**Product: low driverless vehicle (AGV) that drives under carts**

**Who needs it and why**
- Plants that move loads between halls without forklifts. It carries load carriers on its deck and hauls carts that stand on their own wheels.

**Load and motion**
- 1,000 kg on the deck, its centre up to 430 mm above the deck and 50 mm off the middle
- 1,000 kg carts hauled on their own wheels
- 2 m/s on the level; 8° ramps with the deck load at 1 m/s or more
- Braking distance from full speed: 1.5 m at most
- Turning on the spot within a 1.6 m circle

**What it must fit**
- Carts: lowest edge 390 mm above the floor, 980 mm between wheels
- Two cross bars under each cart, 70 mm apart along the travel, to pull by; deck carriers have the same bars, at most 10 mm above their feet
- Coupling force: 2.7 kN, both ways
- Charging station: 48 V; power contacts 102 mm apart, two pilot contacts 60 mm apart vertically, centred 186 mm above the floor

**Limits**
- Length 1,350 mm, own mass 550 kg
- Floors uneven by up to 5 mm
- IP54, indoors
- 4 hours' driving per charge, recharged in 1.5 hours

**Safety and service**
- ISO 3691-4; people detected all round
- Nothing on the deck pushes up against a hand with more than 100 N
- A dead vehicle can be freed from its cart and pushed away
- Wheels and battery replaced with the deck in place

**Volume and maker**
- 100 vehicles a year
- A vehicle builder with its own sheet-metal, welding, machining and paint shops, and suppliers of castings, forgings, mouldings, extrusions, plastics, electronics and drives

---

**What the ramp and the carts ask**

I take an own mass of 480 kg, so 1,480 kg laden.

- Ramp: 1,480 × 9.81 × sin 8° = 2.02 kN. With about 0.25 kN of rolling drag (an estimate), that is 2.27 kN, or 114 Nm on each of two 200 mm wheels.
- Stop on the level at 1.7 m/s²: 1,480 × 1.7 = 2.5 kN, and 2²/(2 × 1.7) = 1.18 m. At 1.5 m/s² it would take 1.33 m and leave 0.08 s for the reaction, which a scanner alone can use up.
- Height: everything fixed must pass under 390 mm. The deck lies at 370 and its pads at 379.

Grip is the hard part. A stronger motor can be chosen, but a tyre pulls only by the weight on it.

**Keeping half the weight on two driven wheels**

Two driven wheels at mid-length turn the vehicle on the spot; four casters carry the rest. How the weight is shared is the main choice.

| Choice | Option | Result |
|---|---|---|
| Support | Six wheels on a rigid frame | A hollow under a driven wheel takes its grip |
| | Sprung driven wheels | Half the laden weight needs 7.3 kN of spring, more than the empty vehicle's 4.7 kN: it would lift itself |
| | Rockers in front, fixed casters behind | Driven wheels get a third; climbing needs friction 2.27/4.8 = 0.47 |
| | **Rockers front and rear, coupled** | Driven wheels get half; 2.27/7.2 = 0.32, or 0.35 with the load at its limits |
| Coupling | Bolt driven up by its actuator | Pushes up with the full 500 N |
| | **Bolt lifted by a spring, drawn down by the actuator** | 50 N at most |
| Frame | 50 mm tube frame with cladding | Takes 50 mm on each side |
| | **Welded load-bearing hull** | Wall and web take 16 mm |

Each rocker pivots midway between caster and drive axle, 190 mm to each. The rear rocker bears on the front one by a track roller directly over the axle. So the hull stands on four pivots, and about half of every pivot's load reaches a driven wheel, wherever the load lies along the deck.

With the load 50 mm off both ways, a rear pivot takes about 4.9 kN at rest. A stop at 0.5 m/s² in reverse down the ramp adds 1,000 kg × 1.87 m/s² × 0.66 m / 0.38 m × 0.6 = 1.9 kN, so 6.8 kN. The caster sits 82.5 mm inboard of its rocker, which adds 3.4 kN × 82.5 mm = 280 Nm of tilt. Over bushes 58 mm apart that is 4.8 kN, so the worse bush sees 8.2 kN on 30 × 26 mm, about 10.5 MPa. Dry composite bushes on a hardened 30 mm pin suit that. Polyurethane buffers end the swing; only the rear casters' drop ends on the fork.

**Wheel drives**

| | Needed | Given |
|---|---|---|
| Torque per wheel, ramp | 114 Nm | 5.2 × 25 × 0.92 = 120 Nm rated, 207 peak |
| Motor speed at 2 m/s | 191 × 25 = 4,775 rpm | 5,000 rpm |
| Holding on the ramp | 101 Nm | 6 × 25 = 150 Nm of brake |
| Gearbox torque | 207 Nm | 350 Nm |
| Wheel load, standing across the ramp | 5.4 kN (estimate) | 900 kg wheel, 10 kN gearbox bearings |

The gearbox is a bought bevel-planetary wheel drive with its own output bearings. Its motor lies along the vehicle. The two motors leave 116 mm between them, where the coupling's actuator hangs.

**A bolt that holds both ways and yields to a hand**

The bolt is a flat 8 × 60 mm bar, sliding upright between the cart's bars with 10 mm of play. Fully up it stands 39 mm over the deck, at 409 mm, and so reaches 19 mm past a cart's lower edge and at least 20 mm past that of a carrier's bars. Down, it lies 1 mm under the deck's face.

At 2.7 kN on its very top, bending is 2,700 × 39 / (8 × 60²/6) = 22 MPa. The alloy steel is there for wear.

The actuator pulls by a pin in a slot that gives 40 mm. The spring's rate is about 0.75 N/mm; compressed by 26 to 66 mm it lifts with 19 to 50 N. A load or a foot pushes the bolt flush from any height, and so does a hand on a dead vehicle, unless a cart stands over it. The bolt's guide is screwed to the frame's 10 mm top plate, so the thin deck takes none of the pull.

**Seeing all round from under the hull**

Two 275° safety scanners hang at diagonal corners, each looking along two sides. The skirt's walls fall back by 7° and 5° toward those corners, out of their view. Steel guards take the knocks. Three stop buttons sit at the two ends and, sunk in a pocket, on the left.

**Dry bays and cables**

Two folded trays across the hull are cross members, bay floors and roofs over the running gear. The deck shuts them on a 6 mm sponge strip squeezed to 4. The sealed 4.5 kWh battery hangs between them in an open tray. Battery cables are 25 mm². Ready-made leads leave the bays through split entries into side ducts; the motor leads hang in a free loop in the nose, because the motors swing with their rockers.

**Pieces, materials and processes**

At 100 a year, laser and press brake carry most of the work. Only the caps and pads earn tools.

| Pieces | Material | Process and what it asks |
|---|---|---|
| Hull, skirt | S355, 6 mm | Laser, rolled corners; threads after bending |
| Base, top, waist plates, webs | S355, 6 to 15 mm | Laser, the base plate's ends milled to 8°; welded in a jig |
| Trays, deck | S235, 6 and 8 mm | Laser, bent |
| Rockers | S355, 20 and 25 mm | Plasma cut, then machined at the seats |
| Pivot forks | S355 bar | Milled; both legs bored in one pass |
| Pivot pins | C45 | Turned, hardened, ground |
| Bolt guide | Aluminium | Milled, hard anodised |
| End caps | ABS | Vacuum formed; draft and round edges |
| Pads | TPU on steel inserts | Overmoulded |
| Contact carrier, contacts | Acetal, copper | Milled |

Bought: drives, wheels, casters, rollers, bushes, battery, switchgear, controllers, sensors, lights, buttons and cable entries.

**Assembly and service**

The frame is welded and coated. Cable entries, sounder, ducts, isolator and side hatch go in first. Rear rocker units, then drive units, are built on the bench, rise onto two dowels each and take four M10 screws from below. They come out the same way for a tyre. The bays' electronics, scanners, caps, bolt unit and deck follow. The battery goes in last, through a hatch in the deck.

**Check against the brief**

| Target | Verdict |
|---|---|
| 1,000 kg on deck, centre 430 up and 50 off | Stability met by calculation: tipping estimated at 0.32 g, curves held to 0.15 g (2.7 m radius at 2 m/s); forward 0.34 g, against 0.19 g in a stop down the ramp. Strength isn't shown: the stresses in hull, forks and rockers, and the life of their welds, have to be worked out |
| Hauling 1,000 kg carts | Missed at 2 m/s: a stop at 1.7 m/s² needs 2.5 kN of grip from 2.35 kN of drive-wheel load, which is beyond any tyre. Level floors only, at 0.8 m/s. Is that enough, or can the carts have brakes that the vehicle applies? |
| 2 m/s; ramp at 1 m/s | With the load on the deck, 2 m/s: met by calculation with the bolt down. Raised to lock a carrier, it holds the speed to 0.8 m/s, as for a cart, and both targets are missed: a safe load sensor must tell the two apart, and its place and wiring have to be worked out. Ramp: 1.15 m/s at rated motor speed by calculation; to be tested, as the drag is an estimate |
| Braking 1.5 m | 1.18 m by calculation, which leaves 0.32 m, or 0.16 s at 2 m/s, for the reaction of scanner, controller and amplifiers. Down the ramp, 1.15² / (2 × 0.5) = 1.32 m leaves about the same time. The stop on the level asks for a friction of about 0.41 with the load at its limits; both to be tested |
| Turning circle 1.6 m | Met: 1.43 m |
| Under 390, between 980 | Met: 379 with the bolt down, which leaves 6 on a floor uneven by 5; 883 over the hatch locks |
| Length 1,350 | Met: 1,224 over contacts and rear controls |
| Mass 550 kg | Met: 480 kg |
| Coupling 2.7 kN; 100 N on a hand | Met by calculation: 22 MPa in the bolt; its tilt, 2.7 kN × 54 mm / 74 mm, puts 1 kN on each of two M5 guide screws; 50 N on a hand |
| Charging station | Met: power contacts 102 mm apart, pilots 60, centred at 186 |
| 5 mm uneven floor | Missed at a sharp ramp foot, where the rockers have no swing left for a dip: they need more, or the ramps a rounded foot. Elsewhere to be tested; 5 mm under one caster moves its pivot by 2.5 mm, and 3 mm of twist should leave both driven wheels loaded |
| 4 h driving, 1.5 h charging | 0.25 kN × 2 m/s = 0.5 kW at the wheels, perhaps 0.8 kW with losses and electronics, so 4.5 / 0.8 = 5.6 h on the level; charging at 94 A takes about 1 h; both to be tested |
| IP54, ISO 3691-4, people detected all round | To be tested |
| Dead vehicle | Bolt pushed and held down with 50 N, but under a cart it must be reached through a 20 mm gap, which is too low for a hand. So the release button, fed by the backup supply, first draws the bolt down, in 40 / 20 = 2 s and with 1.5 A of the supply's 5 A, and then lifts the brakes; both to be tested. Missed if the actuator or the safety controller itself has failed: a way to draw the bolt down by hand has to be worked out, and one to lift the brakes, which depend on the same controller |
| Wheels, battery with deck on | Met: wheel units come out from below; the battery, 508 × 280 mm over its ears, through a 546 × 309 mm opening |
| 100 a year | Met: one forming tool, one mould |

Weak spots that remain:

- Rated torque on the ramp has only 5% in hand. If the drag proves to be over 0.37 kN, the motors must be stronger.
- A stop downhill may need friction of 0.48 with the load at its limits (estimate), so it is held to 0.5 m/s². The tyres must show more grip than that on a dusty 8° ramp, or the ramps need a rough coating.
- A sharp ramp foot asks for 220 mm of overhang × tan 8° = 31 mm, more than the 30 mm of ground clearance. So skirt and base plate rise at 8° over their last 60 mm, which leaves 30 − 160 × tan 8° = 7.5 mm. The scanner guards reach further out, but higher, and keep 42 − 255 × tan 8° = 6 mm. The rockers then use all of their 4° of swing, so a dip at the foot, even within your 5 mm, would take grip from the driven wheels. Before release the rockers need more swing, or the ramps a rounded foot: can they have one?
- Empty, the vehicle nods onto its buffers with more than about 410 kg on the end pads, so loads must be set down near the middle.

The model that follows has neither the load sensor nor a hand release for bolt and brakes. We can't release the vehicle until it takes locked carriers at the speeds you ask for, and lets go of a cart and can be pushed away whatever has failed, until the rockers have more swing or your ramps a rounded foot, until the strength of hull, forks and rockers is worked out, and until tests show that it stops in time and grips your ramps.

design.py (build123d, millimetres) builds the pieces and their assembly, and ends with product, the parts list, where each made piece names the folder of its shop programs. Its other words: bodies: what moves as one, the first standing still; joins: how the copies of a body hold; joints: a tree, each at 0 in the pose drawn; stops: copies that meet at the end of a range; couples: gears, screws, belts and cables; followers: pushed along until they touch; rolls: how it runs on the floor; springs: their two ends; cables: drawn only; order: each copy with the way it comes from, and how far; show: about six seconds of the product at work; along: threaded on before the wire is fixed; carries: the load of its use; yearly: how many are made in a year; spec: the ratings, loads, sizes and flows of such a product; drives: what moves each axis; tools: tool points with their payload; unit: two parts of one bought reducer or screw. Part 1 of 4:

FILE: design.py
"""Low underride cart AGV: welded hull, two driven wheels and four casters on coupled rockers, load pads and a cart pawl.

x runs across, y along, z up. The charging end is the front (-y), the hatch to the battery's isolator is on the left (-x).
"""
import functools
import math

from build123d import *


# ---- Hull
LENGTH, WIDTH, DECK_Z, CLEARANCE = 1200, 878, 370, 30
END, SIDE = LENGTH / 2, WIDTH / 2
CORNER_R = 75
WALL = 6  # hull, skirt, deck and their flush inserts
GAP = 1  # seam round a flush insert
HULL_Z, SEAM_Z, SIDE_Z = 108, 305, 322  # underside, top edge at the ends, top edge at the sides
TAB_Y, TAB_Z = (346, 371), 252  # notch for a cap's side tab
NOSE_TAB_X, NOSE_TAB_Z = 37, 291  # notch for its middle tab
LIGHT_X, LIGHT_Z, LEDS = 208, 286, 26  # a light strip runs from the side tab round the corner to here
LIGHT_SCREW_X, LIGHT_SCREW_Y, LIGHT_SCREW_Z = (247, 338), (410, 502), 272
LEAD_SLOT, LEAD_SLOT_Z = (15, 28), 247  # degrees round the corner; the strip's lead goes in here
CARRIER_T, CARRIER_Z, CARRIER_INSET = 4, 262, 7
SIDE_SLOT_Y, SIDE_SLOT_Z, SIDE_SLOT = 290, 266, (20, 30)
LASHING_Y, LASHING_Z, LASHING_D = 349, 204, 19  # M10 lashing points, closed by screws
CONTROL_X, CONTROL_Z, BUTTON_HOLE = (120, 0, 180), 240, 22.5  # key switch, reset and brake release in the rear wall; the release stands beyond the key

# ---- Skirt: its walls fall back toward the scanner corners, out of the scanners' way
SKIRT_CORNER, SKIRT_R, SKIRT_SEAM_Y = (-411, -573), 54, 42
SKIRT_END_ANGLE, SKIRT_SIDE_ANGLE = 7, 5
DRAIN_Y, DRAIN_Z, DRAIN = -152, 52, (7, 13)
RAMP, RISE_Y = 8, 505  # from here to each end, skirt and base plate rise at the ramp's angle, so that its sharp foot clears them by 7

# ---- Scanners, their covers and guards
SCANNER_AT = (619, -114)  # along and across the diagonal
SCANNER_R, SCANNER_BACK, SCANNER_Z = 56, 55, (48, 112, 200)  # hood's tip, hood's root, top
SCANNER_HOLES_Y, SCANNER_HOLES_Z = 35, (140, 185)
BRACKET, BRACKET_T, BRACKET_HOLES = (40, 100, 80), 10, (-18, 42)  # angle section
COVER_X, COVER_Y, COVER_Z = 300, 394, 234
COVER_SCREW_IN, COVER_SCREW_Z = 14, (129, 209)
COVER_NOTCH, COVER_NOTCH_Z = (14, 84), 152  # degrees round the corner
COVER_WINDOW, COVER_WINDOW_AT = (86, 34, 6.5), (4, 192)  # seen along the diagonal
STRIP, STRIP_LAP = (40, 104), 14  # backs the cover's edge
GUARD_Z, GUARD_T, GUARD_RIM, GUARD_TIP_R = 42, 20, 14, 8
GUARD_END_ANGLE, GUARD_SIDE_ANGLE = 17, 20
GUARD_TIP, GUARD_WINDOW = (108, -277), (230, -400)  # x on the end wall, y on the side wall
GUARD_SCREW_X, GUARD_SCREW_Y, GUARD_SEATS, GUARD_SINK = (140, 192), (-295, -352), (19, 10, 10, 10), 12

# ---- Camera, charging contacts, sounder, side hatch
CAMERA_X, CAMERA_Z = -289, 185
CAMERA_PLATE, CAMERA_PLATE_Z, CAMERA_PLATE_R = (130, 120), 182, 8
CAMERA_PLATE_HOLES, CAMERA_HOLES, CAMERA_JACK_Z = (117, 81), (82, 61), 20
CAMERA_WINDOW, CAMERA_WINDOW_Z = 68, (-37, 30, 38)  # width; sill, shoulder and crown
SPACER, SPACER_T, CAMERA_FRAME = (96, 90), 10, (148, 132)
CHARGER_Z, CHARGER, CHARGER_R, CHARGER_HOLES = 186, (236, 118, 12), 8, (202, 81)
CHARGER_SPIGOT, CHARGER_SINK, SLEEVE_D = (170, 104, 8), 6.5, 10  # the spigot insulates the bolts from the hull
CONTACT, CONTACT_X, PILOT, PILOT_Z = (41, 73), 51, (21, 33), 30
CONTACT_T, CONTACT_R, CONTACT_PROUD, CONTACT_THREAD = 16, 5.5, 1, 14
CONTACT_BOSS, BOSS_PLAY = {8: 14, 5: 9}, 0.4  # by thread; the boss passes the carrier, so that a lug is clamped on copper
LUG_T, CHARGING_LUG, PILOT_LUG = 2.5, (17, 10, 30), (11, 4, 18)  # palm, barrel and length
SPRING_WASHERS = {8: (8.4, 18, 2), 5: (5.3, 11, 1.2)}  # DIN 6796
SOUNDER_Y, SOUNDER_Z, SOUNDER_D, SOUNDER_STUDS = -252, 178, 100, 120
HATCH_Y, HATCH_Z = (-60, 226), 245
POCKET, POCKET_AT, POCKET_DEPTH, POCKET_T = (136, 81), (89, 174), 41, 2
LOCK_Y, LOCK_Z, LOCK_CAM = (0, 186), 202, 36
HATCH_PIN_Y, HATCH_PIN_Z, HATCH_PIN = (40, 146), 236, 6  # locate the hatch in the web

# ---- End caps
CAP_T, CAP_R, CAP_DRAFT, CAP_BACK = 3.6, 3, 1.5, 479  # wall as formed
LEDGE_Y, LEDGE_Z, LEDGE_SLOPE, LEDGE_TOP_Y = 505, 334, 8, 488
BROW_X, BROW_Y, BROW_Z, BROW_DRAFT = 222, 545, 323, 15  # the raised middle: crown's half width and edge, foot
SCOOP_X, SCOOP_Z, STOP_TILT, STOP_Z = 38, 321, 33, 347  # seat of the stop button
CAP_SCREW_X, CAP_BLOCK = 22, (80, 50, 15)
CAP_SLEEVE_D, CAP_SLEEVE_FLANGE = 8, (16, 1)  # a flanged sleeve takes each screw's preload past the plastic
SHELF_X, SHELF_Y, SHELF_T, SHELF_REACH, SHELF_R = 242, 442, 4, 29, 60  # carrier under a corner: inner edge, heel, sheet, reach beyond the dome's axis, corner
SHELF_SCREW_X, SHELF_SCREW_Y = (285, 360), 452
TONGUE = (205, 495)  # top and facing plate reach out under the raised middle and seat its edge
DOME_X, DOME_Y, DOME_D, DOME_H, DOME_FLANGE, DOME_HOLES, DOME_LEAD = 306, 553, 58, 43, (84, 7), 71, 12
DOME_PAD = 1  # foam under the flange

# ---- Deck
DECK_Y, DECK_BEND_R, EDGE_SCREW_Y, EDGE_SCREW_Z = 478, 6, 130, 338
EDGE_DOT, EDGE_DOT_Y, EDGE_DOT_UP = 6, -198, 15  # a lone hole in the left edge, so many degrees up its bend
EDGE_ROOM, EDGE_BUSH = 2.5, 10  # each web is milled back behind the deck's folded edge, and a threaded bush bridges the gap at each screw
PAD, PAD_R, PAD_BEVEL, PAD_EDGE, PAD_HOLES = (100, 54, 9), 5, 6, 1.5, 60
PAD_COVER, PAD_SINK, PAD_DRAFT = 3, 14, 2  # polyurethane over a steel insert, which the screws clamp
SIDE_PAD, END_PAD = (389, 268), (260, 396)
EYE_AT, EYE_HOLE = (395, 428), 20  # M16 lifting eyes
LID_X, LID_Y, LID_TAB_X, LID_TAB_Y = (-250, 294), (-32, 275), (-205, -87), 398  # battery hatch in the deck
LID_SCREW_X, LID_SCREW_Y = (-228, 270), (-10, 250)
LID_EYES = [(-130, 135), (170, 135)]  # M8 for lifting eyes, closed by flush screws
GLASS_AT, GLASS, GLASS_LAP, GLASS_T = (-195, 126), (50, 130), 8, 3  # window over the battery's gauge
SERVICE_AT, SERVICE, SERVICE_HOLES, RING_LAP, RING_T = (170, -293), (84, 120), (66, 102), 8, 4
MODULE_AT, MODULE, MODULE_HOLES = (168, 372), (80, 75), 104  # socket for a top module
SERVICE_T, GASKET_T = 5, 1.5  # the foam under the cover is squeezed by a third
INSERT_R = 6
MODULE_THREADS = [(x, y) for s in (-1, 1) for x, y in ((s * 246, -205), (s * 246, -265), (s * 298, -226), (s * 298, -248))]  # M10 in the frame
MODULE_HOLE = 12
DECK_DOTS = [(-246, -237), (246, -237), (-247, -88), (247, -64), (247, -112), (-354, -104), (-354, -120), (-341, -377), (-383, -384),
             (337, -155), (336, -201), (306, -161), (311, -194), (330, 343), (330, 366), (368, 363), (368, 390)]
DECK_DOT = 7
DECK_PLUGS = [(46, -168), (66, -168), (46, -193), (66, -193), (165, -75), (184, -80), (-74, -287), (-74, -315), (-3, -74), (56, -180)]  # spare M8 threads

# ---- Cart pawl: a flat bolt that slides upright, so that it holds a cart both ways; heights count from the deck's underside
PAWL_AT, PAWL, PAWL_R, PAWL_PROUD, PAWL_CHAMFER, GUIDE = (-27, -182), (8, 60), 3, 14, 2, (72, 80)
PAWL_RISE, PAWL_DROP = 25, 15  # from where it is drawn: up to 30 over the pads, and down to 1 under the deck's face
GUIDE_FLANGE, GUIDE_HOLES, GUIDE_SPIGOT, GUIDE_FOOT = (116, 88), (96, 60), (46, 72), -40
# The actuator draws the bolt down by a pin in a slot, and only a spring lifts it: a load, a foot or a hand pushes it flush with 50 N at most.
PAWL_PLAY, PAWL_GIVE, CLEVIS_PIN, CLEVIS_DEPTH, SLOT_PLAY = 0.4, PAWL_RISE + PAWL_DROP, 5, 14, 0.4
CLEVIS_BORE = CLEVIS_PIN - 0.02  # reamed under size, as only its grip keeps the ISO 2338 m6 pin in
CLEVIS_ROOM, SEAT_WASHER, ROD_THREAD = 5, (8.4, 21, 4), (8, 16)  # at full stroke the clevis stays so far under the guide
SPRING_WIRE, SPRING_D, SPRING_COILS, SPRING_FREE, SPRING_L = 1.5, 21, 8, 88, 62
ACTUATOR, ACTUATOR_HOLES, ROD_D, ROD_IN, PISTON = (36, 44, 110), (13, 15, 75), 16, 50, (18, 8)
HANGER_W, HANGER_T, HANGER_HOLES, HANGER_THREAD = 60, 5, (20, -28), 8.5  # its threads in the guide end short of the bolt's slot
SENSOR, SENSOR_NOSE, SENSOR_HOLES, SENSOR_GAP = (12, 25, 40), 6, (10, 26), 2  # its eye lies so far from its end
SENSOR_Y, SENSOR_Z = 22.5, (-68, -93)  # the bolt uncovers the first when it is up, and covers the second when it is down
PAWL_WELL, WELL_T, WELL_CORNER = (80, 100), 4, 8  # hollow section through the front bay, open to the floor
CLEVIS_TOP = GUIDE_FOOT - PAWL_RISE - CLEVIS_ROOM
PAWL_FOOT, PAWL_EYE = CLEVIS_TOP - CLEVIS_DEPTH, CLEVIS_TOP - CLEVIS_DEPTH / 2
SPRING_SEAT = PAWL_FOOT - SPRING_L
ROD_TOP = SPRING_SEAT - SEAT_WASHER[2]
ACTUATOR_TOP = ROD_TOP - PAWL_DROP - 2 * GAP

# ---- Inner frame
BASE_T, TOP_T, FACING_T, TRAY_T, TRAY_R, WEB_T = 15, 10, 4, 8, 12, 10
TOP_Z = DECK_Z - WALL - FACING_T - TOP_T
TOP_X, TOP_Y = SIDE - WALL - DECK_BEND_R - GAP, 480
FLOOR_Z, FRONT_TRAY_Y, REAR_TRAY_Y = 220, (-470, -37), (270, 470)
TRAY_X = SIDE - WALL - WEB_T
WEB_Y, WEB_Z, WEB_HATCH_Z, WEB_SOUNDER = 368, 185, 226, (70, 236)
DUCT_WINDOW_X, WINDOW_Z, WINDOW_R = (286, 412), (255, 335), 12
SOCKET_D, SOCKET_H, SOCKET_SPIGOT, SOCKET_ROOM = 34, 16, 26, 44
SOCKET_RISE = TOP_T + FACING_T - 0.5
WELL_R, WELL_X, WELL_FORK = 120, (35, 290, 318, 335), 60  # wheel wells in the base plate
WELL_NOTCH = (120, 240)  # where a caster's well meets the skirt
STRAP_Y = 170

# ---- The two electrical bays. Each is a tray, seal-welded to two webs and the top plate, and shut by the deck on a sponge strip.
TRAY_WEB_X, OPENING_R = 260, 8
BAY_WELL, BAY_WELL_AT, BAY_WELL_Z, FLOOR_LAND = (200, 150), (0, 370), 154, 4  # hollow section under the rear bay, between the casters, for modules 125 deep
SPONGE = (12, 6)  # the strip is squeezed by a third, to the facing plate's thickness
ISLAND_X = [PAWL_AT[0] + s * (GUIDE_FLANGE[0] / 2 + GAP + SPONGE[0]) for s in (-1, 1)]  # the top plate reaches round the pawl, which so lies outside the seal
ISLAND_Y = PAWL_AT[1] - GUIDE_FLANGE[1] / 2 - GAP - SPONGE[0]
OPENINGS = {"Front": [((-202, 202), (-455, ISLAND_Y)), ((-223, ISLAND_X[0]), (-368, -60)), ((ISLAND_X[1], 223), (-368, -60))],
            "Rear": [((-68, 211), (295, 455))], "Tab": [((-187, -105), (295, 380))]}
ENTRY, ENTRY_CUT, ENTRY_Z = (147, 58, 5), (112, 36), 302.5  # on the cut-out of a 24-pole industrial connector
ENTRY_Y, ENTRY_X = {"front": -125, "rear": 370}, {"front": (-85, 85), "rear": (0,)}  # in each bay's webs, and in its end wall
ENTRY_PITCH, ENTRY_BORE, MEMBRANE, ENTRY_LATCH, ENTRY_BARB = 15, 12, 0.6, (2, 20, 3), 0.6

# ---- Battery: a sealed pack that hangs on its ears in an open, self-draining tray
BATTERY_AT, BATTERY, BATTERY_Z, BATTERY_PLAY = (6, 120), (436, 280, 154), 203, 4
BATTERY_EAR, BATTERY_EAR_Z, BATTERY_HOLES = (36, 140, 6), 300, (488, 106)
CRADLE_FLANGE, BATTERY_KEY = 40, (244, 20)  # a screw's head under one ear lets the pack down one way round only
ISOLATOR_AT = (180, 228)

# ---- Running gear
WHEEL_D, WHEEL_W, TRACK, TREAD, RIM_T = 200, 60, 600, 15, 10
AXLE_Z = WHEEL_D / 2
CASTER_X, CASTER_Y, CASTER_H, CASTER_D, CASTER_TRAIL = 170, 380, 160, 125, 35
CASTER_TOP, CASTER_HOLES, CASTER_WHEEL_X = (110, 135, 8), (80, 105), (9, 42)
CASTER_BOLT = (20, 16, 6.4)  # M10: length, flats and height of the head
SEAT_X, SEAT_L, SEAT_T, WELD_LAND = (-56, 70), 140, 15, 10  # plate that carries a caster, from inboard to its rocker; room for an 8 mm fillet over and under it
ROCKER_X, ROCKER_T, ROCKER_HUB_R = 250, 20, 70
ROCKER_SWING, REAR_SWING = (4, 5), (4, 6)  # caster up and down; the buffers catch the hull before the skirt meets the floor
# Each side has two rockers, each pivoted midway between its caster and the drive axle. The front one carries the drive; the rear one bears on it by a roller.
# So the hull stands on four pivots, and the drive wheels take half the weight, wherever the load lies along the deck.
# With the rated load anywhere in its limits, the tyres need a friction of 0.35 to climb or hold the ramp, and 0.48 to stop on it at 0.5 m/s2.
# So laden, it tips sideways at 0.32 g and forward at 0.34 g; curves are held to 0.15 g, which is a radius of 2.7 m at top speed.
# Empty, it bears 650 kg on one side pad before it leans; over 410 kg on the end pads it nods onto its buffers, and the casters take the load.
PIVOT_Y, PIVOT_Z, PIVOT_EYE_R = -190, 140, 42
REAR_T, REAR_PIVOT_Z, NECK, CROSS_MEMBER_X = 25, 113, (40, -12, 20), 310  # the neck: behind the roller, its lower and upper edge
ROLLER, ROLLER_PIN, ROLLER_SLOT, CHEEK_R = (32, 15), (12, 24), (48, 15.4, 6.5), 13  # track roller NATR 12, between two cheeks
REST, REST_STUD, REST_SEAT = (32, 6), 10, 71  # hardened pad that it runs on, and its seat over the axle
PIN_D, PIN_FIT, PIN_TAIL, PIN_HEAD = 30, 0.04, 3, 14
BOSS_ROOM = 0.4  # in a milled hole; the boss is welded in a jig and bored afterwards
BOSS_D, BOSS_L, BUSH_D, BUSH_L, BUSH_FLANGE, END_PLAY = 50, 80, 34, 26, (42, 2), 0.5
FORK_W, FORK_T, FORK_TIP, FORK_R = 100, 15, 30, 20  # one piece, so that both bores are cut in one pass; screwed on from below
FORK_HOLES, FORK_DOWEL, FORK_SEAT_W = (76, 54), (8, 24), 130
FORK_TOP, LEG_FACE = FLOOR_Z - SEAT_T - PIVOT_Z, BOSS_L / 2 + BUSH_FLANGE[1] + END_PLAY
KEEPER, KEEPER_BITE, KEEPER_HOLES = (80, 26, 6), 5, 56
BUFFER_D, BUFFER_H, BUFFER_STUD, ROCKER_BUFFERS, REAR_BUFFER = 20, 15, 10, (-130, 100), 130

# ---- Wheel gearbox and motor; stations run outward from the rocker's inner face
HUB_X = ROCKER_X - ROCKER_T / 2
HUB_FLANGE, HUB_FLANGE_T, HUB_D, HUB_L, HUB_FIT, HUB_PCD, HUB_SCREWS = 136, 16, 92, 70, 0.04, 116, 6
OUTPUT_D, OUTPUT_AT, OUTPUT_SPIGOT = 84, (58, 74), 40  # the flange that carries the wheel, on the gearbox's own taper rollers
WHEEL_WEB, WHEEL_PCD, WHEEL_SCREWS = 8, 63, 6
RATIO, EFFICIENCY, TOP_SPEED = 25, 0.92, 2000
MOTOR_NM, NM_PER_AMP, PEAK_AMPS = 5.2, 0.09, 100
MOTOR_X, MOTOR_FACE, MOTOR_SQUARE, MOTOR_L, MOTOR_PCD, MOTOR_PILOT, MOTOR_SHAFT = 108, 57, 100, 186, 115, 80, (19, 38)
MOTOR_FLANGE_T, MOTOR_PLUGS = 10, (-83, -168)

# ---- Electrical gear
PANEL_T, PANEL_X, PANEL_Y, PANEL_HOLE_IN, PANEL_ROOM = 6, 200, (-447, -64), 11, 3  # it lies flat on the tray, which takes its heat
BAY_Z = FLOOR_Z + TRAY_T
PANEL_Z = BAY_Z + PANEL_T
FOOT_T = 5  # feet of the bought devices
# Each device: where its copies stand and how they are turned, and its two screws as an offset to either side. The 48 V fuses stand under the service cover.
FRONT_DEVICES = {"Servo amplifier": ([(-55, -345, 0), (55, -345, 0)], (0, 83)), "Converter": ([(-170, -330, 0)], (0, 83)),
                 "Contactor": ([(170, -170, 90), (100, -170, -90), (-115, -395, -90)], (36, 0)), "Fuse holder": ([(*SERVICE_AT, 0)], (20, 53)),
                 "Minus block": ([(130, -400, 0)], (0, 39)), "Precharge resistor": ([(135, -80, 0)], (32, 0)), "Gyro": ([(0, -345, 90)], (30, 0))}
REAR_DEVICES = {"Computer": ([(155, 355, 0)], (49, 0)), "Short rail": ([(-145, 340, 0)], (20, 0))}  # the 24 V fuses stand on the short rail, under the deck hatch's tab
WELL_DEVICES = {"Rail": ([(*BAY_WELL_AT, 0)], (55, 0))}
RAIL_L, RAIL_MODULES = {"Rail": 188, "Short rail": 76}, {"IO module": -70, "Ethernet switch": -40, "Safety controller": 35}
NOSE_DEVICES, NOSE_Z = {"Wireless client": -155, "Backup supply": 155}, 280  # sealed units on the rear bay's end wall, under the cap
LUGS = {"Isolator": (39, 12), "Wireless client": (77, 45), "Backup supply": (72, 45)}  # a device on a wall hangs on two lugs: across, and off its middle
BOARD_AT, BOARD, BOARD_HOLES, STANDOFF_L = (-145, -160), (140, 80, 1.6), (130, 70), 12
BOARD_PLUGS = {"control": (0, 30), "supply": (45, 30), "coil": (-50, -30), "pilot": (-32.5, -30),
               "sounder": (-15, -30), "light 1": (5, -30), "light 2": (20, -30), "light 3": (35, -30), "light 4": (50, -30)}
DUCT, DUCT_Z = (60, 280, 44), 290

# ---- Bought fittings
STOP_HEAD, STOP_RISE, BUTTON_COLLAR, BUTTON_NUT, BUTTON_BARREL, BUTTON_DEPTH = 30, 34, (29.5, 11), (29, 6), 14, 47  # the heads stay 4 under the pads
STOP_SKIRT, RELEASE_SINK = 18, 4  # the release's face lies sunk in its collar
LOCK_HEAD, LOCK_NUT, LOCK_T = (28, 5), (27, 5), 4
CAMERA_BODY, CAMERA_LENS, CAMERA_LAMPS = (64, 66, 60), 28, (20, 44)
SOUNDER_EAR, SOUNDER_DEPTH = 4, 60
STRAP, STRAP_TRAIL = (30, 3), 70

# ---- Metric screws
PITCH = {3: 0.5, 4: 0.7, 5: 0.8, 6: 1, 8: 1.25, 10: 1.5, 16: 2, 22: 1.5}
CLEAR = {3: 3.4, 4: 4.5, 5: 5.5, 6: 6.6, 8: 9, 10: 11}
HEAD = {3: 5.5, 4: 7, 5: 8.5, 6: 10, 8: 13, 10: 16}
HEX_KEY = {3: 2.5, 4: 3, 5: 4, 6: 5, 8: 6, 10: 8}
SUNK_HEAD = 2.24

SIDES = (-1, 1)
UP, DOWN = (Align.CENTER, Align.CENTER, Align.MIN), (Align.CENTER, Align.CENTER, Align.MAX)
CUT = Mode.SUBTRACT
X, Y, Z = Vector(1, 0, 0), Vector(0, 1, 0), Vector(0, 0, 1)


# ======== Geometry that several pieces share

def sin(a):
    return math.sin(math.radians(a))


def cos(a):
    return math.cos(math.radians(a))


def tan(a):
    return math.tan(math.radians(a))


def at(x, y, z, up=Z, along=None):
    """A place whose own z points along up."""
    return Plane((x, y, z), x_dir=along, z_dir=up).location


def grid(dx, dy, x=0, y=0):
    return [(x + i * dx / 2, y + j * dy / 2) for j in SIDES for i in SIDES]


def circle_of(d, count, start=0):
    return [(d / 2 * cos(start + 360 * k / count), d / 2 * sin(start + 360 * k / count)) for k in range(count)]


def meet(p, a, q, b):
    """Where the line through p at angle a crosses the line through q at angle b."""
    run = ((q[0] - p[0]) * sin(b) - (q[1] - p[1]) * cos(b)) / sin(b - a)
    return p[0] + run * cos(a), p[1] + run * sin(a)


def tangent(p, centre, r, hand):
    """Where a line from p touches a circle."""
    dx, dy = p[0] - centre[0], p[1] - centre[1]
    a = math.atan2(dy, dx) + hand * math.acos(r / math.hypot(dx, dy))
    return centre[0] + r * math.cos(a), centre[1] + r * math.sin(a)


def outline(*points, mode=Mode.ADD):
    area = sum(p[0] * q[1] - q[0] * p[1] for p, q in zip(points, points[1:] + points[:1]))
    Polygon(*(points if area > 0 else points[::-1]), align=None, mode=mode)


def field(us, vs, r=0, mode=Mode.ADD):
    """A rectangle between two pairs of limits."""
    w, h = abs(us[1] - us[0]), abs(vs[1] - vs[0])
    with Locations((sum(us) / 2, sum(vs) / 2)):
        RectangleRounded(w, h, r, mode=mode) if r else Rectangle(w, h, mode=mode)


def block(xs, ys, zs, mode=Mode.ADD):
    with Locations((sum(xs) / 2, sum(ys) / 2, sum(zs) / 2)):
        Box(*(abs(b - a) for a, b in (xs, ys, zs)), mode=mode)


def post(d, z0, z1, mode=Mode.ADD):
    with Locations((0, 0, (z0 + z1) / 2)):
        Cylinder(d / 2, abs(z1 - z0), mode=mode)


def drill(places, d, depth):
    with Locations(*places):
        Cylinder(d / 2, depth, align=DOWN, mode=CUT)


def countersink(places, m, depth):
    drill(places, CLEAR[m], depth)
    with Locations(*places):
        Cone(m / 2, SUNK_HEAD * m / 2, (SUNK_HEAD - 1) * m / 2, align=DOWN, mode=CUT)


def tap_blind(places, m, depth):
    drill(places, m, depth)
    drill(places, m - PITCH[m], depth + 2 * PITCH[m])


def half_section(*points):
    """The section of a turned piece, from (diameter, z) points."""
    with BuildSketch(Plane.XZ) as section:
        outline(*[(d / 2, z) for d, z in points])
    return section.sketch


def folded(plane, t, r, *points):
    """The section of a sheet folded along a middle line, with inner radius r."""
    with BuildSketch(plane) as section:
        with BuildLine():
            FilletPolyline(*points, radius=r + t / 2)
        trace(line_width=t)
    return section.sketch


def hull_ring(inset, t, z):
    with BuildSketch(Plane.XY.offset(z)) as ring:
        RectangleRounded(WIDTH - 2 * inset, LENGTH - 2 * inset, CORNER_R - inset)
        RectangleRounded(WIDTH - 2 * (inset + t), LENGTH - 2 * (inset + t), CORNER_R - inset - t, mode=CUT)
    return ring.sketch


def corner_window(side, angles, z0, z1):
    """An opening in a front corner, between two angles from the end wall."""
    x, y = side * (SIDE - CORNER_R), CORNER_R - END
    with BuildSketch(Plane.XY.offset(z0)) as wedge:
        outline((x, y), *[(x + side * 2 * CORNER_R * sin(a), y - 2 * CORNER_R * cos(a)) for a in angles])
    extrude(wedge.sketch, z1 - z0, mode=CUT)


def on_front(x, z, depth=0):
    return at(x, depth - END, z, -Y, X)


def on_side(side, y, z, depth=0):
    return at(side * (SIDE - depth), y, z, side * X, side * Y)


def on_skirt_end(x, z=0):
    return at(x, SKIRT_CORNER[1] + (x - SKIRT_CORNER[0]) * tan(SKIRT_END_ANGLE), z, (sin(SKIRT_END_ANGLE), -cos(SKIRT_END_ANGLE), 0))


def on_skirt_side(side, y, z=0):
    x = -SKIRT_CORNER[0] + (SKIRT_CORNER[1] + side * y) * tan(SKIRT_SIDE_ANGLE)
    return at(side * x, y, z, (side * cos(SKIRT_SIDE_ANGLE), -side * sin(SKIRT_SIDE_ANGLE), 0))


def plan(place):
    return place.position.X, place.position.Y


def skirt_plan(inset=0):
    half = [SKIRT_CORNER, meet(SKIRT_CORNER, SKIRT_END_ANGLE, plan(on_skirt_side(1, 0)), 90 - SKIRT_SIDE_ANGLE)]
    with BuildSketch() as shape:
        outline(*half, *[(-x, -y) for x, y in half])
        fillet(shape.vertices(), SKIRT_R)
        if inset:
            offset(amount=-inset)
    return shape.sketch


def cut_rise(z):
    """Slopes an underside at this height up toward both ends."""
    rise = (END - RISE_Y) * tan(RAMP)
    with BuildSketch(Plane.YZ) as wedges:
        for s in SIDES:
            outline((s * RISE_Y, z), (s * END, z - rise), (s * END, z + rise))
    extrude(wedges.sketch, SIDE, both=True, mode=CUT)


def buffer_seat(lever, swing, pivot_z):
    """Height over the pivot at which a buffer meets the floor above it at the end of the swing."""
    return round((FLOOR_Z - pivot_z - (abs(lever) + BUFFER_D / 2) * sin(swing)) / cos(swing) - BUFFER_H, 1)


# ======== Places that a piece and its neighbours share

HALVES = [Location(), Rot(0, 0, 180)]  # front and rear are alike, turned about z
CAP_TOP = DECK_Z - WALL + CAP_T
FLANGE_TIP_Y = 444  # where a deck edge's taper enters its bend
SCANNER = Rot(0, 0, -45) * Pos(*SCANNER_AT)
BRACKET_PLACE = SCANNER * Pos(-SCANNER_BACK, 0, HULL_Z + WALL)
BRACKET_SCREWS = [BRACKET_PLACE * at(BRACKET_HOLES[0], s * BRACKET_HOLES[1], -WALL, -Z) for s in SIDES]
GUARD_HOLES = [on_skirt_end(x, GUARD_Z + GUARD_T / 2) for x in GUARD_SCREW_X] + [on_skirt_side(1, y, GUARD_Z + GUARD_T / 2) for y in GUARD_SCREW_Y]
COVER_CROWN = Pos(SIDE - CORNER_R, CORNER_R - END) * Rot(0, 0, 45) * at(COVER_WINDOW_AT[0], -CORNER_R, COVER_WINDOW_AT[1], -Y, X)
COVER_HOLES = [on_front(COVER_X + COVER_SCREW_IN, z) for z in COVER_SCREW_Z] + [on_side(1, -COVER_Y - COVER_SCREW_IN, z) for z in COVER_SCREW_Z]
LIGHT_HOLES = {s: [on_front(s * x, LIGHT_SCREW_Z) for x in LIGHT_SCREW_X] + [on_side(s, -y, LIGHT_SCREW_Z) for y in LIGHT_SCREW_Y] for s in SIDES}
CAMERA = on_front(CAMERA_X, CAMERA_Z)
CHARGER_PLACE = on_front(0, CHARGER_Z)
CONTACTS_AT, PILOTS_AT = [(s * CONTACT_X, 0) for s in SIDES], [(0, s * PILOT_Z) for s in SIDES]
SOUNDER = on_side(-1, SOUNDER_Y, SOUNDER_Z, WALL)
CONTROLS = [HALVES[1] * on_front(x, CONTROL_Z) for x in CONTROL_X]
HATCH = on_side(-1, *POCKET_AT)  # its own x points to the front
LOCKS = [HATCH * Pos(POCKET_AT[0] - y, LOCK_Z - POCKET_AT[1]) for y in LOCK_Y]
HATCH_PINS = [on_side(-1, y, HATCH_PIN_Z, WALL) for y in HATCH_PIN_Y]
DOMES = [at(s * DOME_X, -DOME_Y, LEDGE_Z - (DOME_Y - LEDGE_Y) * tan(LEDGE_SLOPE), (0, -sin(LEDGE_SLOPE), cos(LEDGE_SLOPE)), X) for s in SIDES]
STOP_SEAT = at(0, -BROW_Y - (CAP_TOP - STOP_Z) * tan(STOP_TILT), STOP_Z, (0, -cos(STOP_TILT), sin(STOP_TILT)), X)
CAP_SCREWS = [Pos(s * CAP_SCREW_X, WALL + CAP_BLOCK[2] / 2 - END, SCOOP_Z) for s in SIDES]
PADS = [at(s * SIDE_PAD[0], e * SIDE_PAD[1], DECK_Z, Z, s * Y) for e in SIDES for s in SIDES] + \
       [at(s * END_PAD[0], e * END_PAD[1], DECK_Z, Z, -e * X) for e in SIDES for s in SIDES]  # each bevel faces the middle
PAD_POINTS = [plan(place * Pos(s * PAD_HOLES / 2, 0)) for place in PADS for s in SIDES]
LID_POINTS = [(x, y) for y in LID_SCREW_Y for x in LID_SCREW_X]
GUIDE_POINTS = grid(*GUIDE_HOLES, *PAWL_AT)
MODULE_POINTS = [(MODULE_AT[0], MODULE_AT[1] + s * MODULE_HOLES / 2) for s in SIDES]
EDGE_HOLES = [on_side(s, e * EDGE_SCREW_Y, EDGE_SCREW_Z) for s in SIDES for e in SIDES]
LATCH = Pos(*PAWL_AT, DECK_Z - WALL)
HANGER_POINTS = [(s * HANGER_HOLES[0], HANGER_HOLES[1]) for s in SIDES]
ACTUATOR_POINTS = [(s * ACTUATOR_HOLES[0], ACTUATOR_TOP - down) for s, down in zip(SIDES, ACTUATOR_HOLES[1:])]
SENSORS_AT = [(s * SENSOR_Y, z) for s, z in zip(SIDES, SENSOR_Z)]
SENSOR_POINTS = [(y, z - down) for y, z in SENSORS_AT for down in SENSOR_HOLES]
SHELF_POINTS = {s: [(s * x, -SHELF_SCREW_Y) for x in SHELF_SCREW_X] for s in SIDES}
REAR_X = HUB_X + REAR_T / 2
FORK_POINTS, DOWEL_POINTS = grid(*FORK_HOLES), [(s * FORK_HOLES[0] / 2, 0) for s in SIDES]
CRADLE_X = BATTERY[0] / 2 + BATTERY_PLAY + WALL
ISOLATOR = at(BATTERY_AT[0] - CRADLE_X, *ISOLATOR_AT, -X, Y)
WALL_DEVICES = {"Isolator": ISOLATOR, **{name: at(x, REAR_TRAY_Y[1], NOSE_Z, Y, -X) for name, x in NOSE_DEVICES.items()}}
LUG_HOLES = {name: [WALL_DEVICES[name] * Pos(s * dx, dy) for s in SIDES] for name, (dx, dy) in LUGS.items()}
NOSE_HOLES = [hole for name in NOSE_DEVICES for hole in LUG_HOLES[name]]
BOARD_POINTS = grid(*BOARD_HOLES) + [(0, 0)]
BOARD_PLACE = Pos(*BOARD_AT) * Rot(0, 0, 90)
STANDOFF_POINTS = [plan(BOARD_PLACE * Pos(*p)) for p in BOARD_POINTS]
WHEEL_AT = TRACK / 2 - HUB_X
PANEL_POINTS = grid(2 * (PANEL_X - PANEL_HOLE_IN), PANEL_Y[1] - PANEL_Y[0] - 2 * PANEL_HOLE_IN, 0, sum(PANEL_Y) / 2)


def on_hanger(points, out=0):
    """Places on the latch's right flank, from (y, z) points."""
    return [at(ACTUATOR[0] / 2 + out, y, z, X, Y) for y, z in points]


def device_points(devices):
    return [plan(Pos(x, y) * Rot(0, 0, turn) * Pos(s * dx, s * dy)) for places, (dx, dy) in devices.values() for x, y, turn in places for s in SIDES]


def level(points, z):
    return [Pos(x, y, z) for x, y in points]


# ======== Welded frame

def hull_half():
    """One side, a plain corner, one end and the band over a scanner corner."""
    with BuildPart() as hull:
        extrude(hull_ring(0, WALL, HULL_Z), SIDE_Z - HULL_Z)
        whole = (HULL_Z, SIDE_Z)
        block((-SIDE, SIDE), (COVER_Y, END), whole, CUT)
        block((0, SIDE), (-COVER_Y, END), whole, CUT)
        block((COVER_X, SIDE), (-END, 0), (HULL_Z, COVER_Z), CUT)
        block((-LIGHT_X, LIGHT_X), (-END, 0), (SEAM_Z, SIDE_Z), CUT)
        block((-NOSE_TAB_X, NOSE_TAB_X), (-END, 0), (NOSE_TAB_Z, SIDE_Z), CUT)
        for s in SIDES:
            block((s * LIGHT_X, s * SIDE), (-END, -TAB_Y[1]), (LIGHT_Z, SIDE_Z), CUT)
            block((-SIDE, 0), (s * TAB_Y[0], s * TAB_Y[1]), (TAB_Z, SIDE_Z), CUT)
            corner_window(s, LEAD_SLOT, LEAD_SLOT_Z, LIGHT_Z)
            countersink(LIGHT_HOLES[s], 4, WALL)
        block((-SIDE, 0), (TAB_Y[1], COVER_Y), (LIGHT_Z, SIDE_Z), CUT)
        with BuildSketch(*[Plane(on_side(-1, s * SIDE_SLOT_Y, SIDE_SLOT_Z)) for s in SIDES]):
            SlotOverall(*SIDE_SLOT[::-1], rotation=90)
        extrude(amount=-WALL, mode=CUT)
        drill([on_side(-1, s * LASHING_Y, LASHING_Z) for s in SIDES], LASHING_D, WALL)
    return hull.part


def make_front_hull():
    with BuildPart() as hull:
        add(hull_half())
        block((-SIDE, 0), HATCH_Y, (HULL_Z, HATCH_Z), CUT)
        drill([on_side(-1, SOUNDER_Y, SOUNDER_Z)], SOUNDER_D, WALL)
        with BuildSketch(Plane(on_front(0, 0))):
            with Locations((CAMERA_X, CAMERA_PLATE_Z)):
                RectangleRounded(CAMERA_PLATE[0] + 2 * GAP, CAMERA_PLATE[1] + 2 * GAP, CAMERA_PLATE_R + GAP)
            with Locations((0, CHARGER_Z)):
                RectangleRounded(CHARGER_SPIGOT[0] + GAP, CHARGER_SPIGOT[1] + GAP, CHARGER_R)
        extrude(amount=-WALL, mode=CUT)
        drill([CHARGER_PLACE * Pos(*p) for p in grid(*CHARGER_HOLES)], 6, WALL)
    return hull.part


def make_rear_hull():
    with BuildPart() as hull:
        add(hull_half())
        drill([on_front(x, CONTROL_Z) for x in CONTROL_X], BUTTON_HOLE, WALL)
    return hull.part


def make_skirt():
    ends = [on_skirt_side(s, s * (SKIRT_SEAM_Y - s * GAP / 2)) for s in SIDES]
    across = [[plan(e * Pos(0, 0, d)) for d in (50, -50)] for e in ends]
    with BuildPart() as skirt:
        with BuildSketch(Plane.XY.offset(CLEARANCE)):
            add(skirt_plan())
            add(skirt_plan(WALL), mode=CUT)
            outline((-SIDE, -END), *across[0], *across[1][::-1], (SIDE, -END), mode=Mode.INTERSECT)
        extrude(amount=HULL_Z - CLEARANCE)
        cut_rise(CLEARANCE)
        drill(GUARD_HOLES, 6, WALL)
        with BuildSketch(Plane(on_skirt_side(-1, DRAIN_Y, DRAIN_Z).position, x_dir=Z, z_dir=Plane(on_skirt_side(-1, 0)).z_dir)):
            SlotOverall(*DRAIN[::-1])
        extrude(amount=-WALL, mode=CUT)
    return skirt.part


def make_base_plate():
    with BuildSketch() as wells:
        with Locations(*grid(2 * CASTER_X, 2 * CASTER_Y)):
            Circle(WELL_R)
        for s in SIDES:
            field((s * WELL_X[0], s * WELL_X[1]), (-CASTER_Y, WHEEL_D / 2 + TREAD), 20)
            field((s * CASTER_X, s * WELL_X[1]), (0, CASTER_Y), 20)
            field((s * HUB_X, s * WELL_X[2]), (PIVOT_Y - WELL_FORK, WELL_FORK - PIVOT_Y), 20)
            field((s * HUB_X, s * WELL_X[3]), (-WHEEL_D / 2 - TREAD, WHEEL_D / 2 + TREAD), 20)
            field([s * x for x in WELL_NOTCH], (-s * CASTER_Y, -s * END))
    with BuildPart() as plate:
        with BuildSketch():
            add(skirt_plan(WALL))
            add(wells.sketch, mode=CUT)
        extrude(amount=BASE_T)
        drill([Pos(0, STRAP_Y, BASE_T)], 6, BASE_T)
        cut_rise(0)
    return plate.part


def make_waist_plate():
    """Closes the overhang between skirt and hull, and carries the scanners."""
    with BuildPart() as plate:
        with BuildSketch():
            RectangleRounded(WIDTH - 2 * WALL, LENGTH - 2 * WALL, CORNER_R - WALL)
            add(skirt_plan(WALL), mode=CUT)
            with Locations(*[h * SCANNER for h in HALVES]):
                field((-SCANNER_BACK - GAP, 3 * SCANNER_R), (-SCANNER_R - 6, SCANNER_R + 6), 4, CUT)
        extrude(amount=WALL)
        drill(level([plan(h * p) for h in HALVES for p in BRACKET_SCREWS], WALL), CLEAR[6], WALL)
    return plate.part


def side_web(left):
    with BuildPart() as web:
        with BuildSketch(Plane.YZ):
            field((-WEB_Y, WEB_Y), (WEB_Z, TOP_Z))
            if left:
                field((HATCH_Y[0] + 2, HATCH_Y[1] + 6), (0, WEB_HATCH_Z), 6, CUT)
                field((SOUNDER_Y - WEB_SOUNDER[0], SOUNDER_Y + WEB_SOUNDER[0]), (0, WEB_SOUNDER[1]), 6, CUT)
        extrude(amount=WEB_T / 2, both=True)
        out = -1 if left else 1
        block((out * (WEB_T / 2 - EDGE_ROOM), out * WEB_T), (-END, END), (SIDE_Z, TOP_Z), CUT)
        drill([at(WEB_T / 2, s * EDGE_SCREW_Y, EDGE_SCREW_Z, X) for s in SIDES], EDGE_BUSH, WEB_T)
        drill([at(WEB_T / 2, s * LASHING_Y, LASHING_Z, X) for s in SIDES], 10, WEB_T)
        if left:
            drill([at(WEB_T / 2, y, HATCH_PIN_Z, X) for y in HATCH_PIN_Y], HATCH_PIN + GAP, WEB_T)
    return web.part


def make_left_web():
    return side_web(True)


def make_right_web():
    return side_web(False)


def tray(ys, entries):
    """A channel across the hull: cross member, floor of an electrical bay, and roof of the wheel wells."""
    y0, y1, z = ys[0] + TRAY_T / 2, ys[1] - TRAY_T / 2, FLOOR_Z + TRAY_T / 2
    with BuildPart() as channel:
        extrude(folded(Plane.YZ, TRAY_T, TRAY_R, (y0, TOP_Z), (y0, z), (y1, z), (y1, TOP_Z)), TRAY_X, both=True)
        with BuildSketch(Plane.XZ):
            for s in SIDES:
                field([s * x for x in DUCT_WINDOW_X], WINDOW_Z, WINDOW_R)
        extrude(amount=END, both=True, mode=CUT)
        with BuildSketch(Plane.XZ.offset(-max(ys, key=abs))):
            with Locations(*[(x, ENTRY_Z) for x in entries]):
                RectangleRounded(*ENTRY_CUT, 3)
        extrude(amount=TRAY_T, both=True, mode=CUT)
    return channel.part


def well_section(size, inset):
    with BuildSketch() as section:
        RectangleRounded(size[0] - 2 * inset, size[1] - 2 * inset, WELL_CORNER - inset)
    return section.sketch


def make_front_tray():
    with BuildPart() as channel:
        add(tray(FRONT_TRAY_Y, ENTRY_X["front"]))
        with BuildSketch(Plane.XY.offset(FLOOR_Z)):
            with Locations((-TRAY_X, SOUNDER_Y)):
                RectangleRounded(56, SOUNDER_D, 8)
            with Locations(PAWL_AT):
                add(well_section(PAWL_WELL, WELL_T))
        extrude(amount=TRAY_T, mode=CUT)
        drill(level(PANEL_POINTS, BAY_Z), 6, TRAY_T)
    return channel.part


def make_rear_tray():
    with BuildPart() as channel:
        add(tray(REAR_TRAY_Y, ENTRY_X["rear"]))
        with BuildSketch(Plane.XY.offset(FLOOR_Z)):
            with Locations(BAY_WELL_AT):
                add(well_section(BAY_WELL, WELL_T))
        extrude(amount=TRAY_T, mode=CUT)
        drill(level(device_points(REAR_DEVICES), BAY_Z) + NOSE_HOLES, 4, TRAY_T)
    return channel.part


def well(size, height):
    with BuildPart() as tube:
        with BuildSketch():
            add(well_section(size, 0))
            add(well_section(size, WELL_T), mode=CUT)
        extrude(amount=height)
    return tube.part


def make_pawl_well():
    """Seal-welded to tray and top plate: what runs down the pawl drops through to the floor."""
    return well(PAWL_WELL, TOP_Z - BAY_Z)


def make_bay_well():
    """Seal-welded under the rear tray: the rail lies at its bottom, so that the modules' plugs stay under the leads."""
    return well(BAY_WELL, FLOOR_Z - BAY_WELL_Z)


def make_well_floor():
    with BuildPart() as floor:
        extrude(well_section(BAY_WELL, -FLOOR_LAND), -WALL)
        drill(level([(x - BAY_WELL_AT[0], y - BAY_WELL_AT[1]) for x, y in device_points(WELL_DEVICES)], 0), 4, WALL)
    return floor.part


def tray_web(ys, entry):
    """Side wall of a bay; it takes the load of an end pad down into the tray."""
    with BuildPart() as web:
        with BuildSketch(Plane.YZ) as shape:
            field((ys[0] + TRAY_T + GAP / 4, ys[1] - TRAY_T - GAP / 4), (BAY_Z, TOP_Z))
            fillet(shape.vertices().group_by(Axis.Y)[0], TRAY_R)
            with Locations((entry, ENTRY_Z)):
                RectangleRounded(*ENTRY_CUT, 3, mode=CUT)
        extrude(amount=TRAY_T / 2, both=True)
    return web.part


def make_front_tray_web():
    return tray_web(FRONT_TRAY_Y, ENTRY_Y["front"])


def make_rear_tray_web():
    return tray_web(REAR_TRAY_Y, ENTRY_Y["rear"])


def make_battery_tray():
    x, lip, z0, z1 = CRADLE_X - WALL / 2, CRADLE_X - WALL + CRADLE_FLANGE, BATTERY_Z - BATTERY_PLAY - WALL / 2, BATTERY_EAR_Z - WALL / 2
    with BuildPart() as cradle:
        hat = folded(Plane.XZ.offset(-REAR_TRAY_Y[0]), WALL, WALL, (-lip, z1), (-x, z1), (-x, z0), (x, z0), (x, z1), (lip, z1))
        extrude(hat, REAR_TRAY_Y[0] - FRONT_TRAY_Y[1], dir=-Y)
        drill([Pos(0, BATTERY_AT[1]) * p for p in level(grid(*BATTERY_HOLES) + [BATTERY_KEY], BATTERY_EAR_Z)], 6, WALL)
        drill([Pos(-BATTERY_AT[0], 0) * p for p in LUG_HOLES["Isolator"]], 4, WALL)
    return cradle.part


def make_cross_member():
    """Welded under the battery tray; the rear forks are screwed to its ends."""
    with BuildPart() as member:
        with BuildSketch():
            RectangleRounded(2 * CROSS_MEMBER_X, FORK_SEAT_W, 3)
        extrude(amount=SEAT_T)
        for points, d in ((FORK_POINTS, 10), (DOWEL_POINTS, FORK_DOWEL[0] + 0.1)):
            drill([Pos(s * REAR_X + x, y, SEAT_T) for s in SIDES for y, x in points], d, SEAT_T)
    return member.part


def opening(name, grow=0):
    with BuildSketch() as shape:
        for xs, ys in OPENINGS[name]:
            field((xs[0] - grow, xs[1] + grow), (ys[0] - grow, ys[1] + grow), OPENING_R + grow)
    return shape.sketch


def top_plan(inset, rebate, socket_d):
    reach = BATTERY[0] / 2 + 5, BATTERY[1] / 2 + 4
    with BuildSketch() as shape:
        for x, y in ((TOP_X, TOP_Y), TONGUE):
            RectangleRounded(2 * (x - inset), 2 * (y - inset), 6)
        add([opening(name, rebate) for name in OPENINGS], mode=CUT)
        with Locations(BATTERY_AT):
            RectangleRounded(2 * reach[0], 2 * reach[1], OPENING_R, mode=CUT)
            RectangleRounded(2 * (reach[0] + BATTERY_EAR[0]), BATTERY_EAR[1] + 28, OPENING_R, mode=CUT)
        with Locations(*grid(2 * EYE_AT[0], 2 * EYE_AT[1])):
            Circle(socket_d / 2, mode=CUT)
    return shape.sketch


def make_top_plate():
    with BuildPart() as plate:
        with BuildSketch():
            add(top_plan(0, 0, SOCKET_SPIGOT + GAP / 2))
            with Locations(PAWL_AT):
                RectangleRounded(*[side + GAP / 2 for side in GUIDE_SPIGOT], INSERT_R, mode=CUT)
        extrude(amount=TOP_T)
        drill(level(GUIDE_POINTS + [(x, e * y) for e in SIDES for s in SIDES for x, y in SHELF_POINTS[s]], TOP_T), 5, TOP_T)
        drill(level(PAD_POINTS + LID_POINTS, TOP_T), 6, TOP_T)
        drill(level(MODULE_THREADS, TOP_T), 10, TOP_T)
    return plate.part


def make_facing_plate():
    """Carries the deck, and leaves a rebate for the sponge strip round each bay."""
    with BuildPart() as plate:
        with BuildSketch():
            add(top_plan(FACING_T + 1, SPONGE[0], SOCKET_ROOM))
            field(ISLAND_X, (ISLAND_Y, PAWL_AT[1] + GUIDE_FLANGE[1] / 2 + GAP), mode=CUT)
            for s, e in grid(2, 2):  # room for the caps' carriers
                field((s * (SHELF_X - GAP), s * SIDE), (e * (SHELF_Y - GAP), e * END), mode=CUT)
                field((s * EYE_AT[0], s * SIDE), (e * (EYE_AT[1] - SOCKET_ROOM / 2), e * END), mode=CUT)
        extrude(amount=FACING_T)
        drill(level(PAD_POINTS + LID_POINTS, FACING_T), 7, FACING_T)
        drill(level(MODULE_THREADS, FACING_T), MODULE_HOLE, FACING_T)
    return plate.part


def make_lifting_socket():
    with BuildPart() as socket:
        revolve(half_section((16, -SOCKET_H), (SOCKET_D - 2, -SOCKET_H), (SOCKET_D, 1 - SOCKET_H), (SOCKET_D, 0), (SOCKET_SPIGOT, 0),
                             (SOCKET_SPIGOT, SOCKET_RISE - 1), (SOCKET_SPIGOT - 2, SOCKET_RISE), (16, SOCKET_RISE)), Axis.Z)
    return socket.part


def make_fork_seat():
    """Both seats and the cross member are held in one jig, by their dowel holes, while they are welded in."""
    with BuildPart() as seat:
        with BuildSketch():
            RectangleRounded(FORK_SEAT_W, 2 * (LEG_FACE + FORK_T), 3)
        extrude(amount=SEAT_T)
        drill(level(FORK_POINTS, SEAT_T), 10, SEAT_T)
        drill(level(DOWEL_POINTS, SEAT_T), FORK_DOWEL[0] + 0.1, SEAT_T)
    return seat.part

def make_camera_frame():
    with BuildPart() as frame:
        with BuildSketch():
            RectangleRounded(*CAMERA_FRAME, 4)
            RectangleRounded(SPACER[0] + 4, SPACER[1] + 4, 4, mode=CUT)
        extrude(amount=-WALL)
        drill(level(grid(*CAMERA_PLATE_HOLES), 0), 4, WALL)
    return frame.part


def make_cover_strip():
    with BuildPart() as strip:
        with BuildSketch():
            with Locations((STRIP[0] / 2 - STRIP_LAP - COVER_SCREW_IN, 0)):
                RectangleRounded(*STRIP, 3)
        extrude(amount=WALL / 2, both=True)
        drill([Pos(0, s * (COVER_SCREW_Z[1] - COVER_SCREW_Z[0]) / 2, WALL / 2) for s in SIDES], 5, WALL)
    return strip.part


def make_cap_block():
    with BuildPart() as piece:
        Box(CAP_BLOCK[0], CAP_BLOCK[2], CAP_BLOCK[1], align=DOWN)
        fillet(piece.edges().filter_by(Axis.X), CAP_R)
        tap_blind([Pos(s * CAP_SCREW_X, 0) for s in SIDES], 5, 12)
    return piece.part


# ======== Rockers

KEEPER_Y = PIN_D / 2 - KEEPER_BITE + KEEPER[1] / 2
KEEPER_POINTS = [(s * KEEPER_HOLES / 2, KEEPER_Y) for s in SIDES]
PIN_SEAT = LEG_FACE + FORK_T
ROCKER_SEATS = [(lever, buffer_seat(lever, swing, PIVOT_Z)) for lever, swing in zip(ROCKER_BUFFERS, ROCKER_SWING)]
REAR_SEAT = (REAR_BUFFER, buffer_seat(REAR_BUFFER, REAR_SWING[0], REAR_PIVOT_Z))
REST_AT = (-PIVOT_Y, AXLE_Z + REST_SEAT - PIVOT_Z)
ROLLER_AT = (PIVOT_Y, AXLE_Z + REST_SEAT + REST[1] + ROLLER[0] / 2 - REAR_PIVOT_Z)


def make_pivot_fork():
    """The pin lies along z, with the keeper on top; y points up to the seat."""
    with BuildPart() as fork:
        with BuildSketch() as shape:
            field((-FORK_W / 2, FORK_W / 2), (-FORK_TIP, FORK_TOP))
            fillet(shape.vertices().group_by(Axis.Y)[0], FORK_R)
            Circle(PIN_D / 2, mode=CUT)
        extrude(amount=PIN_SEAT, both=True)
        chamfer([edge for edge in fork.edges().filter_by(GeomType.CIRCLE) if edge.is_closed], 1)
        block((-FORK_W, FORK_W), (-FORK_TIP, FORK_TOP - FORK_T), (-LEG_FACE, LEG_FACE), CUT)
        drill([at(x, FORK_TOP, z, Y) for x, z in FORK_POINTS], CLEAR[10], FORK_T)
        drill([at(x, FORK_TOP, z, Y) for x, z in DOWEL_POINTS], FORK_DOWEL[0], FORK_T)
        drill(level(KEEPER_POINTS, PIN_SEAT), 8, FORK_T)
    return fork.part


def make_rocker():
    """Pivot at the origin; the caster lies toward -x, the drive axle toward +x."""
    axle, tip, land = (-PIVOT_Y, AXLE_Z - PIVOT_Z), -CASTER_Y - PIVOT_Y - SEAT_L / 2, 0.75 * BUFFER_D
    under, over = CASTER_H - WELD_LAND - PIVOT_Z, CASTER_H + SEAT_T + WELD_LAND - PIVOT_Z
    (front, front_z), (rear, rear_z) = ROCKER_SEATS
    knee, eye, crown = (-PIVOT_EYE_R, -PIVOT_EYE_R), FORK_W / 2 + WELD_LAND, axle[1] + ROCKER_HUB_R
    with BuildPart() as rocker:
        with BuildSketch():
            outline((tip, under), (tip + SEAT_L, -WELD_LAND), knee, tangent(knee, axle, ROCKER_HUB_R, 1), axle, (axle[0], crown), (rear + land + rear_z - crown, crown),
                    (rear + land, rear_z), (rear - land, rear_z), (eye, PIVOT_EYE_R), (-eye, PIVOT_EYE_R), (front + land, front_z), (front - land, front_z), (tip, over))
            field((axle[0] - REST[0] / 2, axle[0] + REST[0] / 2), (axle[1], REST_AT[1]))
            with Locations(axle):
                Circle(ROCKER_HUB_R)
                Circle(HUB_D / 2, mode=CUT)
            Circle((BOSS_D + BOSS_ROOM) / 2, mode=CUT)
        extrude(amount=ROCKER_T / 2, both=True)
        drill([Pos(axle[0] + x, axle[1] + y, ROCKER_T / 2) for x, y in circle_of(HUB_PCD, HUB_SCREWS)], CLEAR[10], ROCKER_T)
        tap_blind([at(*seat, 0, Y) for seat in ROCKER_SEATS], 6, BUFFER_STUD + 2)
        tap_blind([at(*REST_AT, 0, Y)], 8, REST_STUD + 2)
    return rocker.part


def make_rear_rocker():
    """Pivot at the origin; the roller lies toward -x, over the drive axle, and the caster toward +x. Lifted, it hangs with its back against the fork."""
    tip, land, eye = CASTER_Y + PIVOT_Y + SEAT_L / 2, 0.75 * BUFFER_D, FORK_W / 2 + WELD_LAND
    under, over = CASTER_H - WELD_LAND - REAR_PIVOT_Z, CASTER_H + SEAT_T + WELD_LAND - REAR_PIVOT_Z
    back = round((FORK_TOP - FORK_T) * cos(REAR_SWING[1]) - FORK_W / 2 * sin(REAR_SWING[1]), 1)
    (x, y), (lever, seat) = ROLLER_AT, REAR_SEAT
    throat, hump = [(x + NECK[0], y + rise) for rise in NECK[1:]]
    with BuildPart() as rocker:
        with BuildSketch():
            outline(ROLLER_AT, tangent(throat, ROLLER_AT, CHEEK_R, -1), throat, (-PIVOT_EYE_R, -PIVOT_EYE_R), (PIVOT_EYE_R, -PIVOT_EYE_R), (tip - SEAT_L, under - 2 * WELD_LAND),
                    (tip, under), (tip, over), (lever + land, seat), (lever - land, seat), (eye, back), (-eye, back), hump, tangent(hump, ROLLER_AT, CHEEK_R, 1))
            with Locations(ROLLER_AT):
                Circle(CHEEK_R)
            Circle((BOSS_D + BOSS_ROOM) / 2, mode=CUT)
        extrude(amount=REAR_T / 2, both=True)
        drill([Pos(x, y, REAR_T / 2)], ROLLER_PIN[0], REAR_T)
        with BuildSketch(Plane(at(x, y, 0, Y, X))):
            RectangleRounded(*ROLLER_SLOT)
        extrude(amount=ROLLER[0], both=True, mode=CUT)
        tap_blind([at(*REAR_SEAT, 0, Y)], 6, BUFFER_STUD + 2)
    return rocker.part


def make_caster_seat():
    with BuildPart() as seat:
        with BuildSketch():
            field(SEAT_X, (-SEAT_L / 2, SEAT_L / 2), 3)
        extrude(amount=SEAT_T)
        drill(level(grid(*CASTER_HOLES), SEAT_T), 10, SEAT_T)
    return seat.part


def make_pivot_boss():
    half = [(BUSH_D, BOSS_L / 2 - 1), (BUSH_D + 2, BOSS_L / 2), (BOSS_D - 2, BOSS_L / 2), (BOSS_D, BOSS_L / 2 - 1)]
    with BuildPart() as boss:
        revolve(half_section(*half, *[(d, -z) for d, z in half[::-1]]), Axis.Z)
    return boss.part


PIN_ENDS = (-PIN_SEAT - PIN_TAIL, PIN_SEAT + PIN_HEAD)
PIN_SLOT = (PIN_SEAT, PIN_SEAT + KEEPER[2] + 0.4)


def make_pivot_pin():
    d, (z0, z1) = PIN_D - PIN_FIT, PIN_ENDS
    with BuildPart() as pin:
        revolve(half_section((0, z0), (d - 2, z0), (d, z0 + 3), (d, z1 - 1), (d - 2, z1), (0, z1)), Axis.Z)
        block((-PIN_D, PIN_D), (PIN_D / 2 - KEEPER_BITE - 0.1, PIN_D), PIN_SLOT, CUT)
    return pin.part


def make_keeper():
    with BuildPart() as keeper:
        with BuildSketch():
            with Locations((0, KEEPER_Y)):
                RectangleRounded(*KEEPER[:2], 3)
            with Locations(*KEEPER_POINTS):
                Circle(CLEAR[8] / 2, mode=CUT)
        extrude(amount=KEEPER[2])
    return keeper.part


# ======== Deck

def lid_shape(grow):
    with BuildSketch() as shape:
        field((LID_X[0] - grow, LID_X[1] + grow), (LID_Y[0] - grow, LID_Y[1] + grow), INSERT_R)
        field((LID_TAB_X[0] - grow, LID_TAB_X[1] + grow), (0, LID_TAB_Y + grow), INSERT_R)
    return shape.sketch
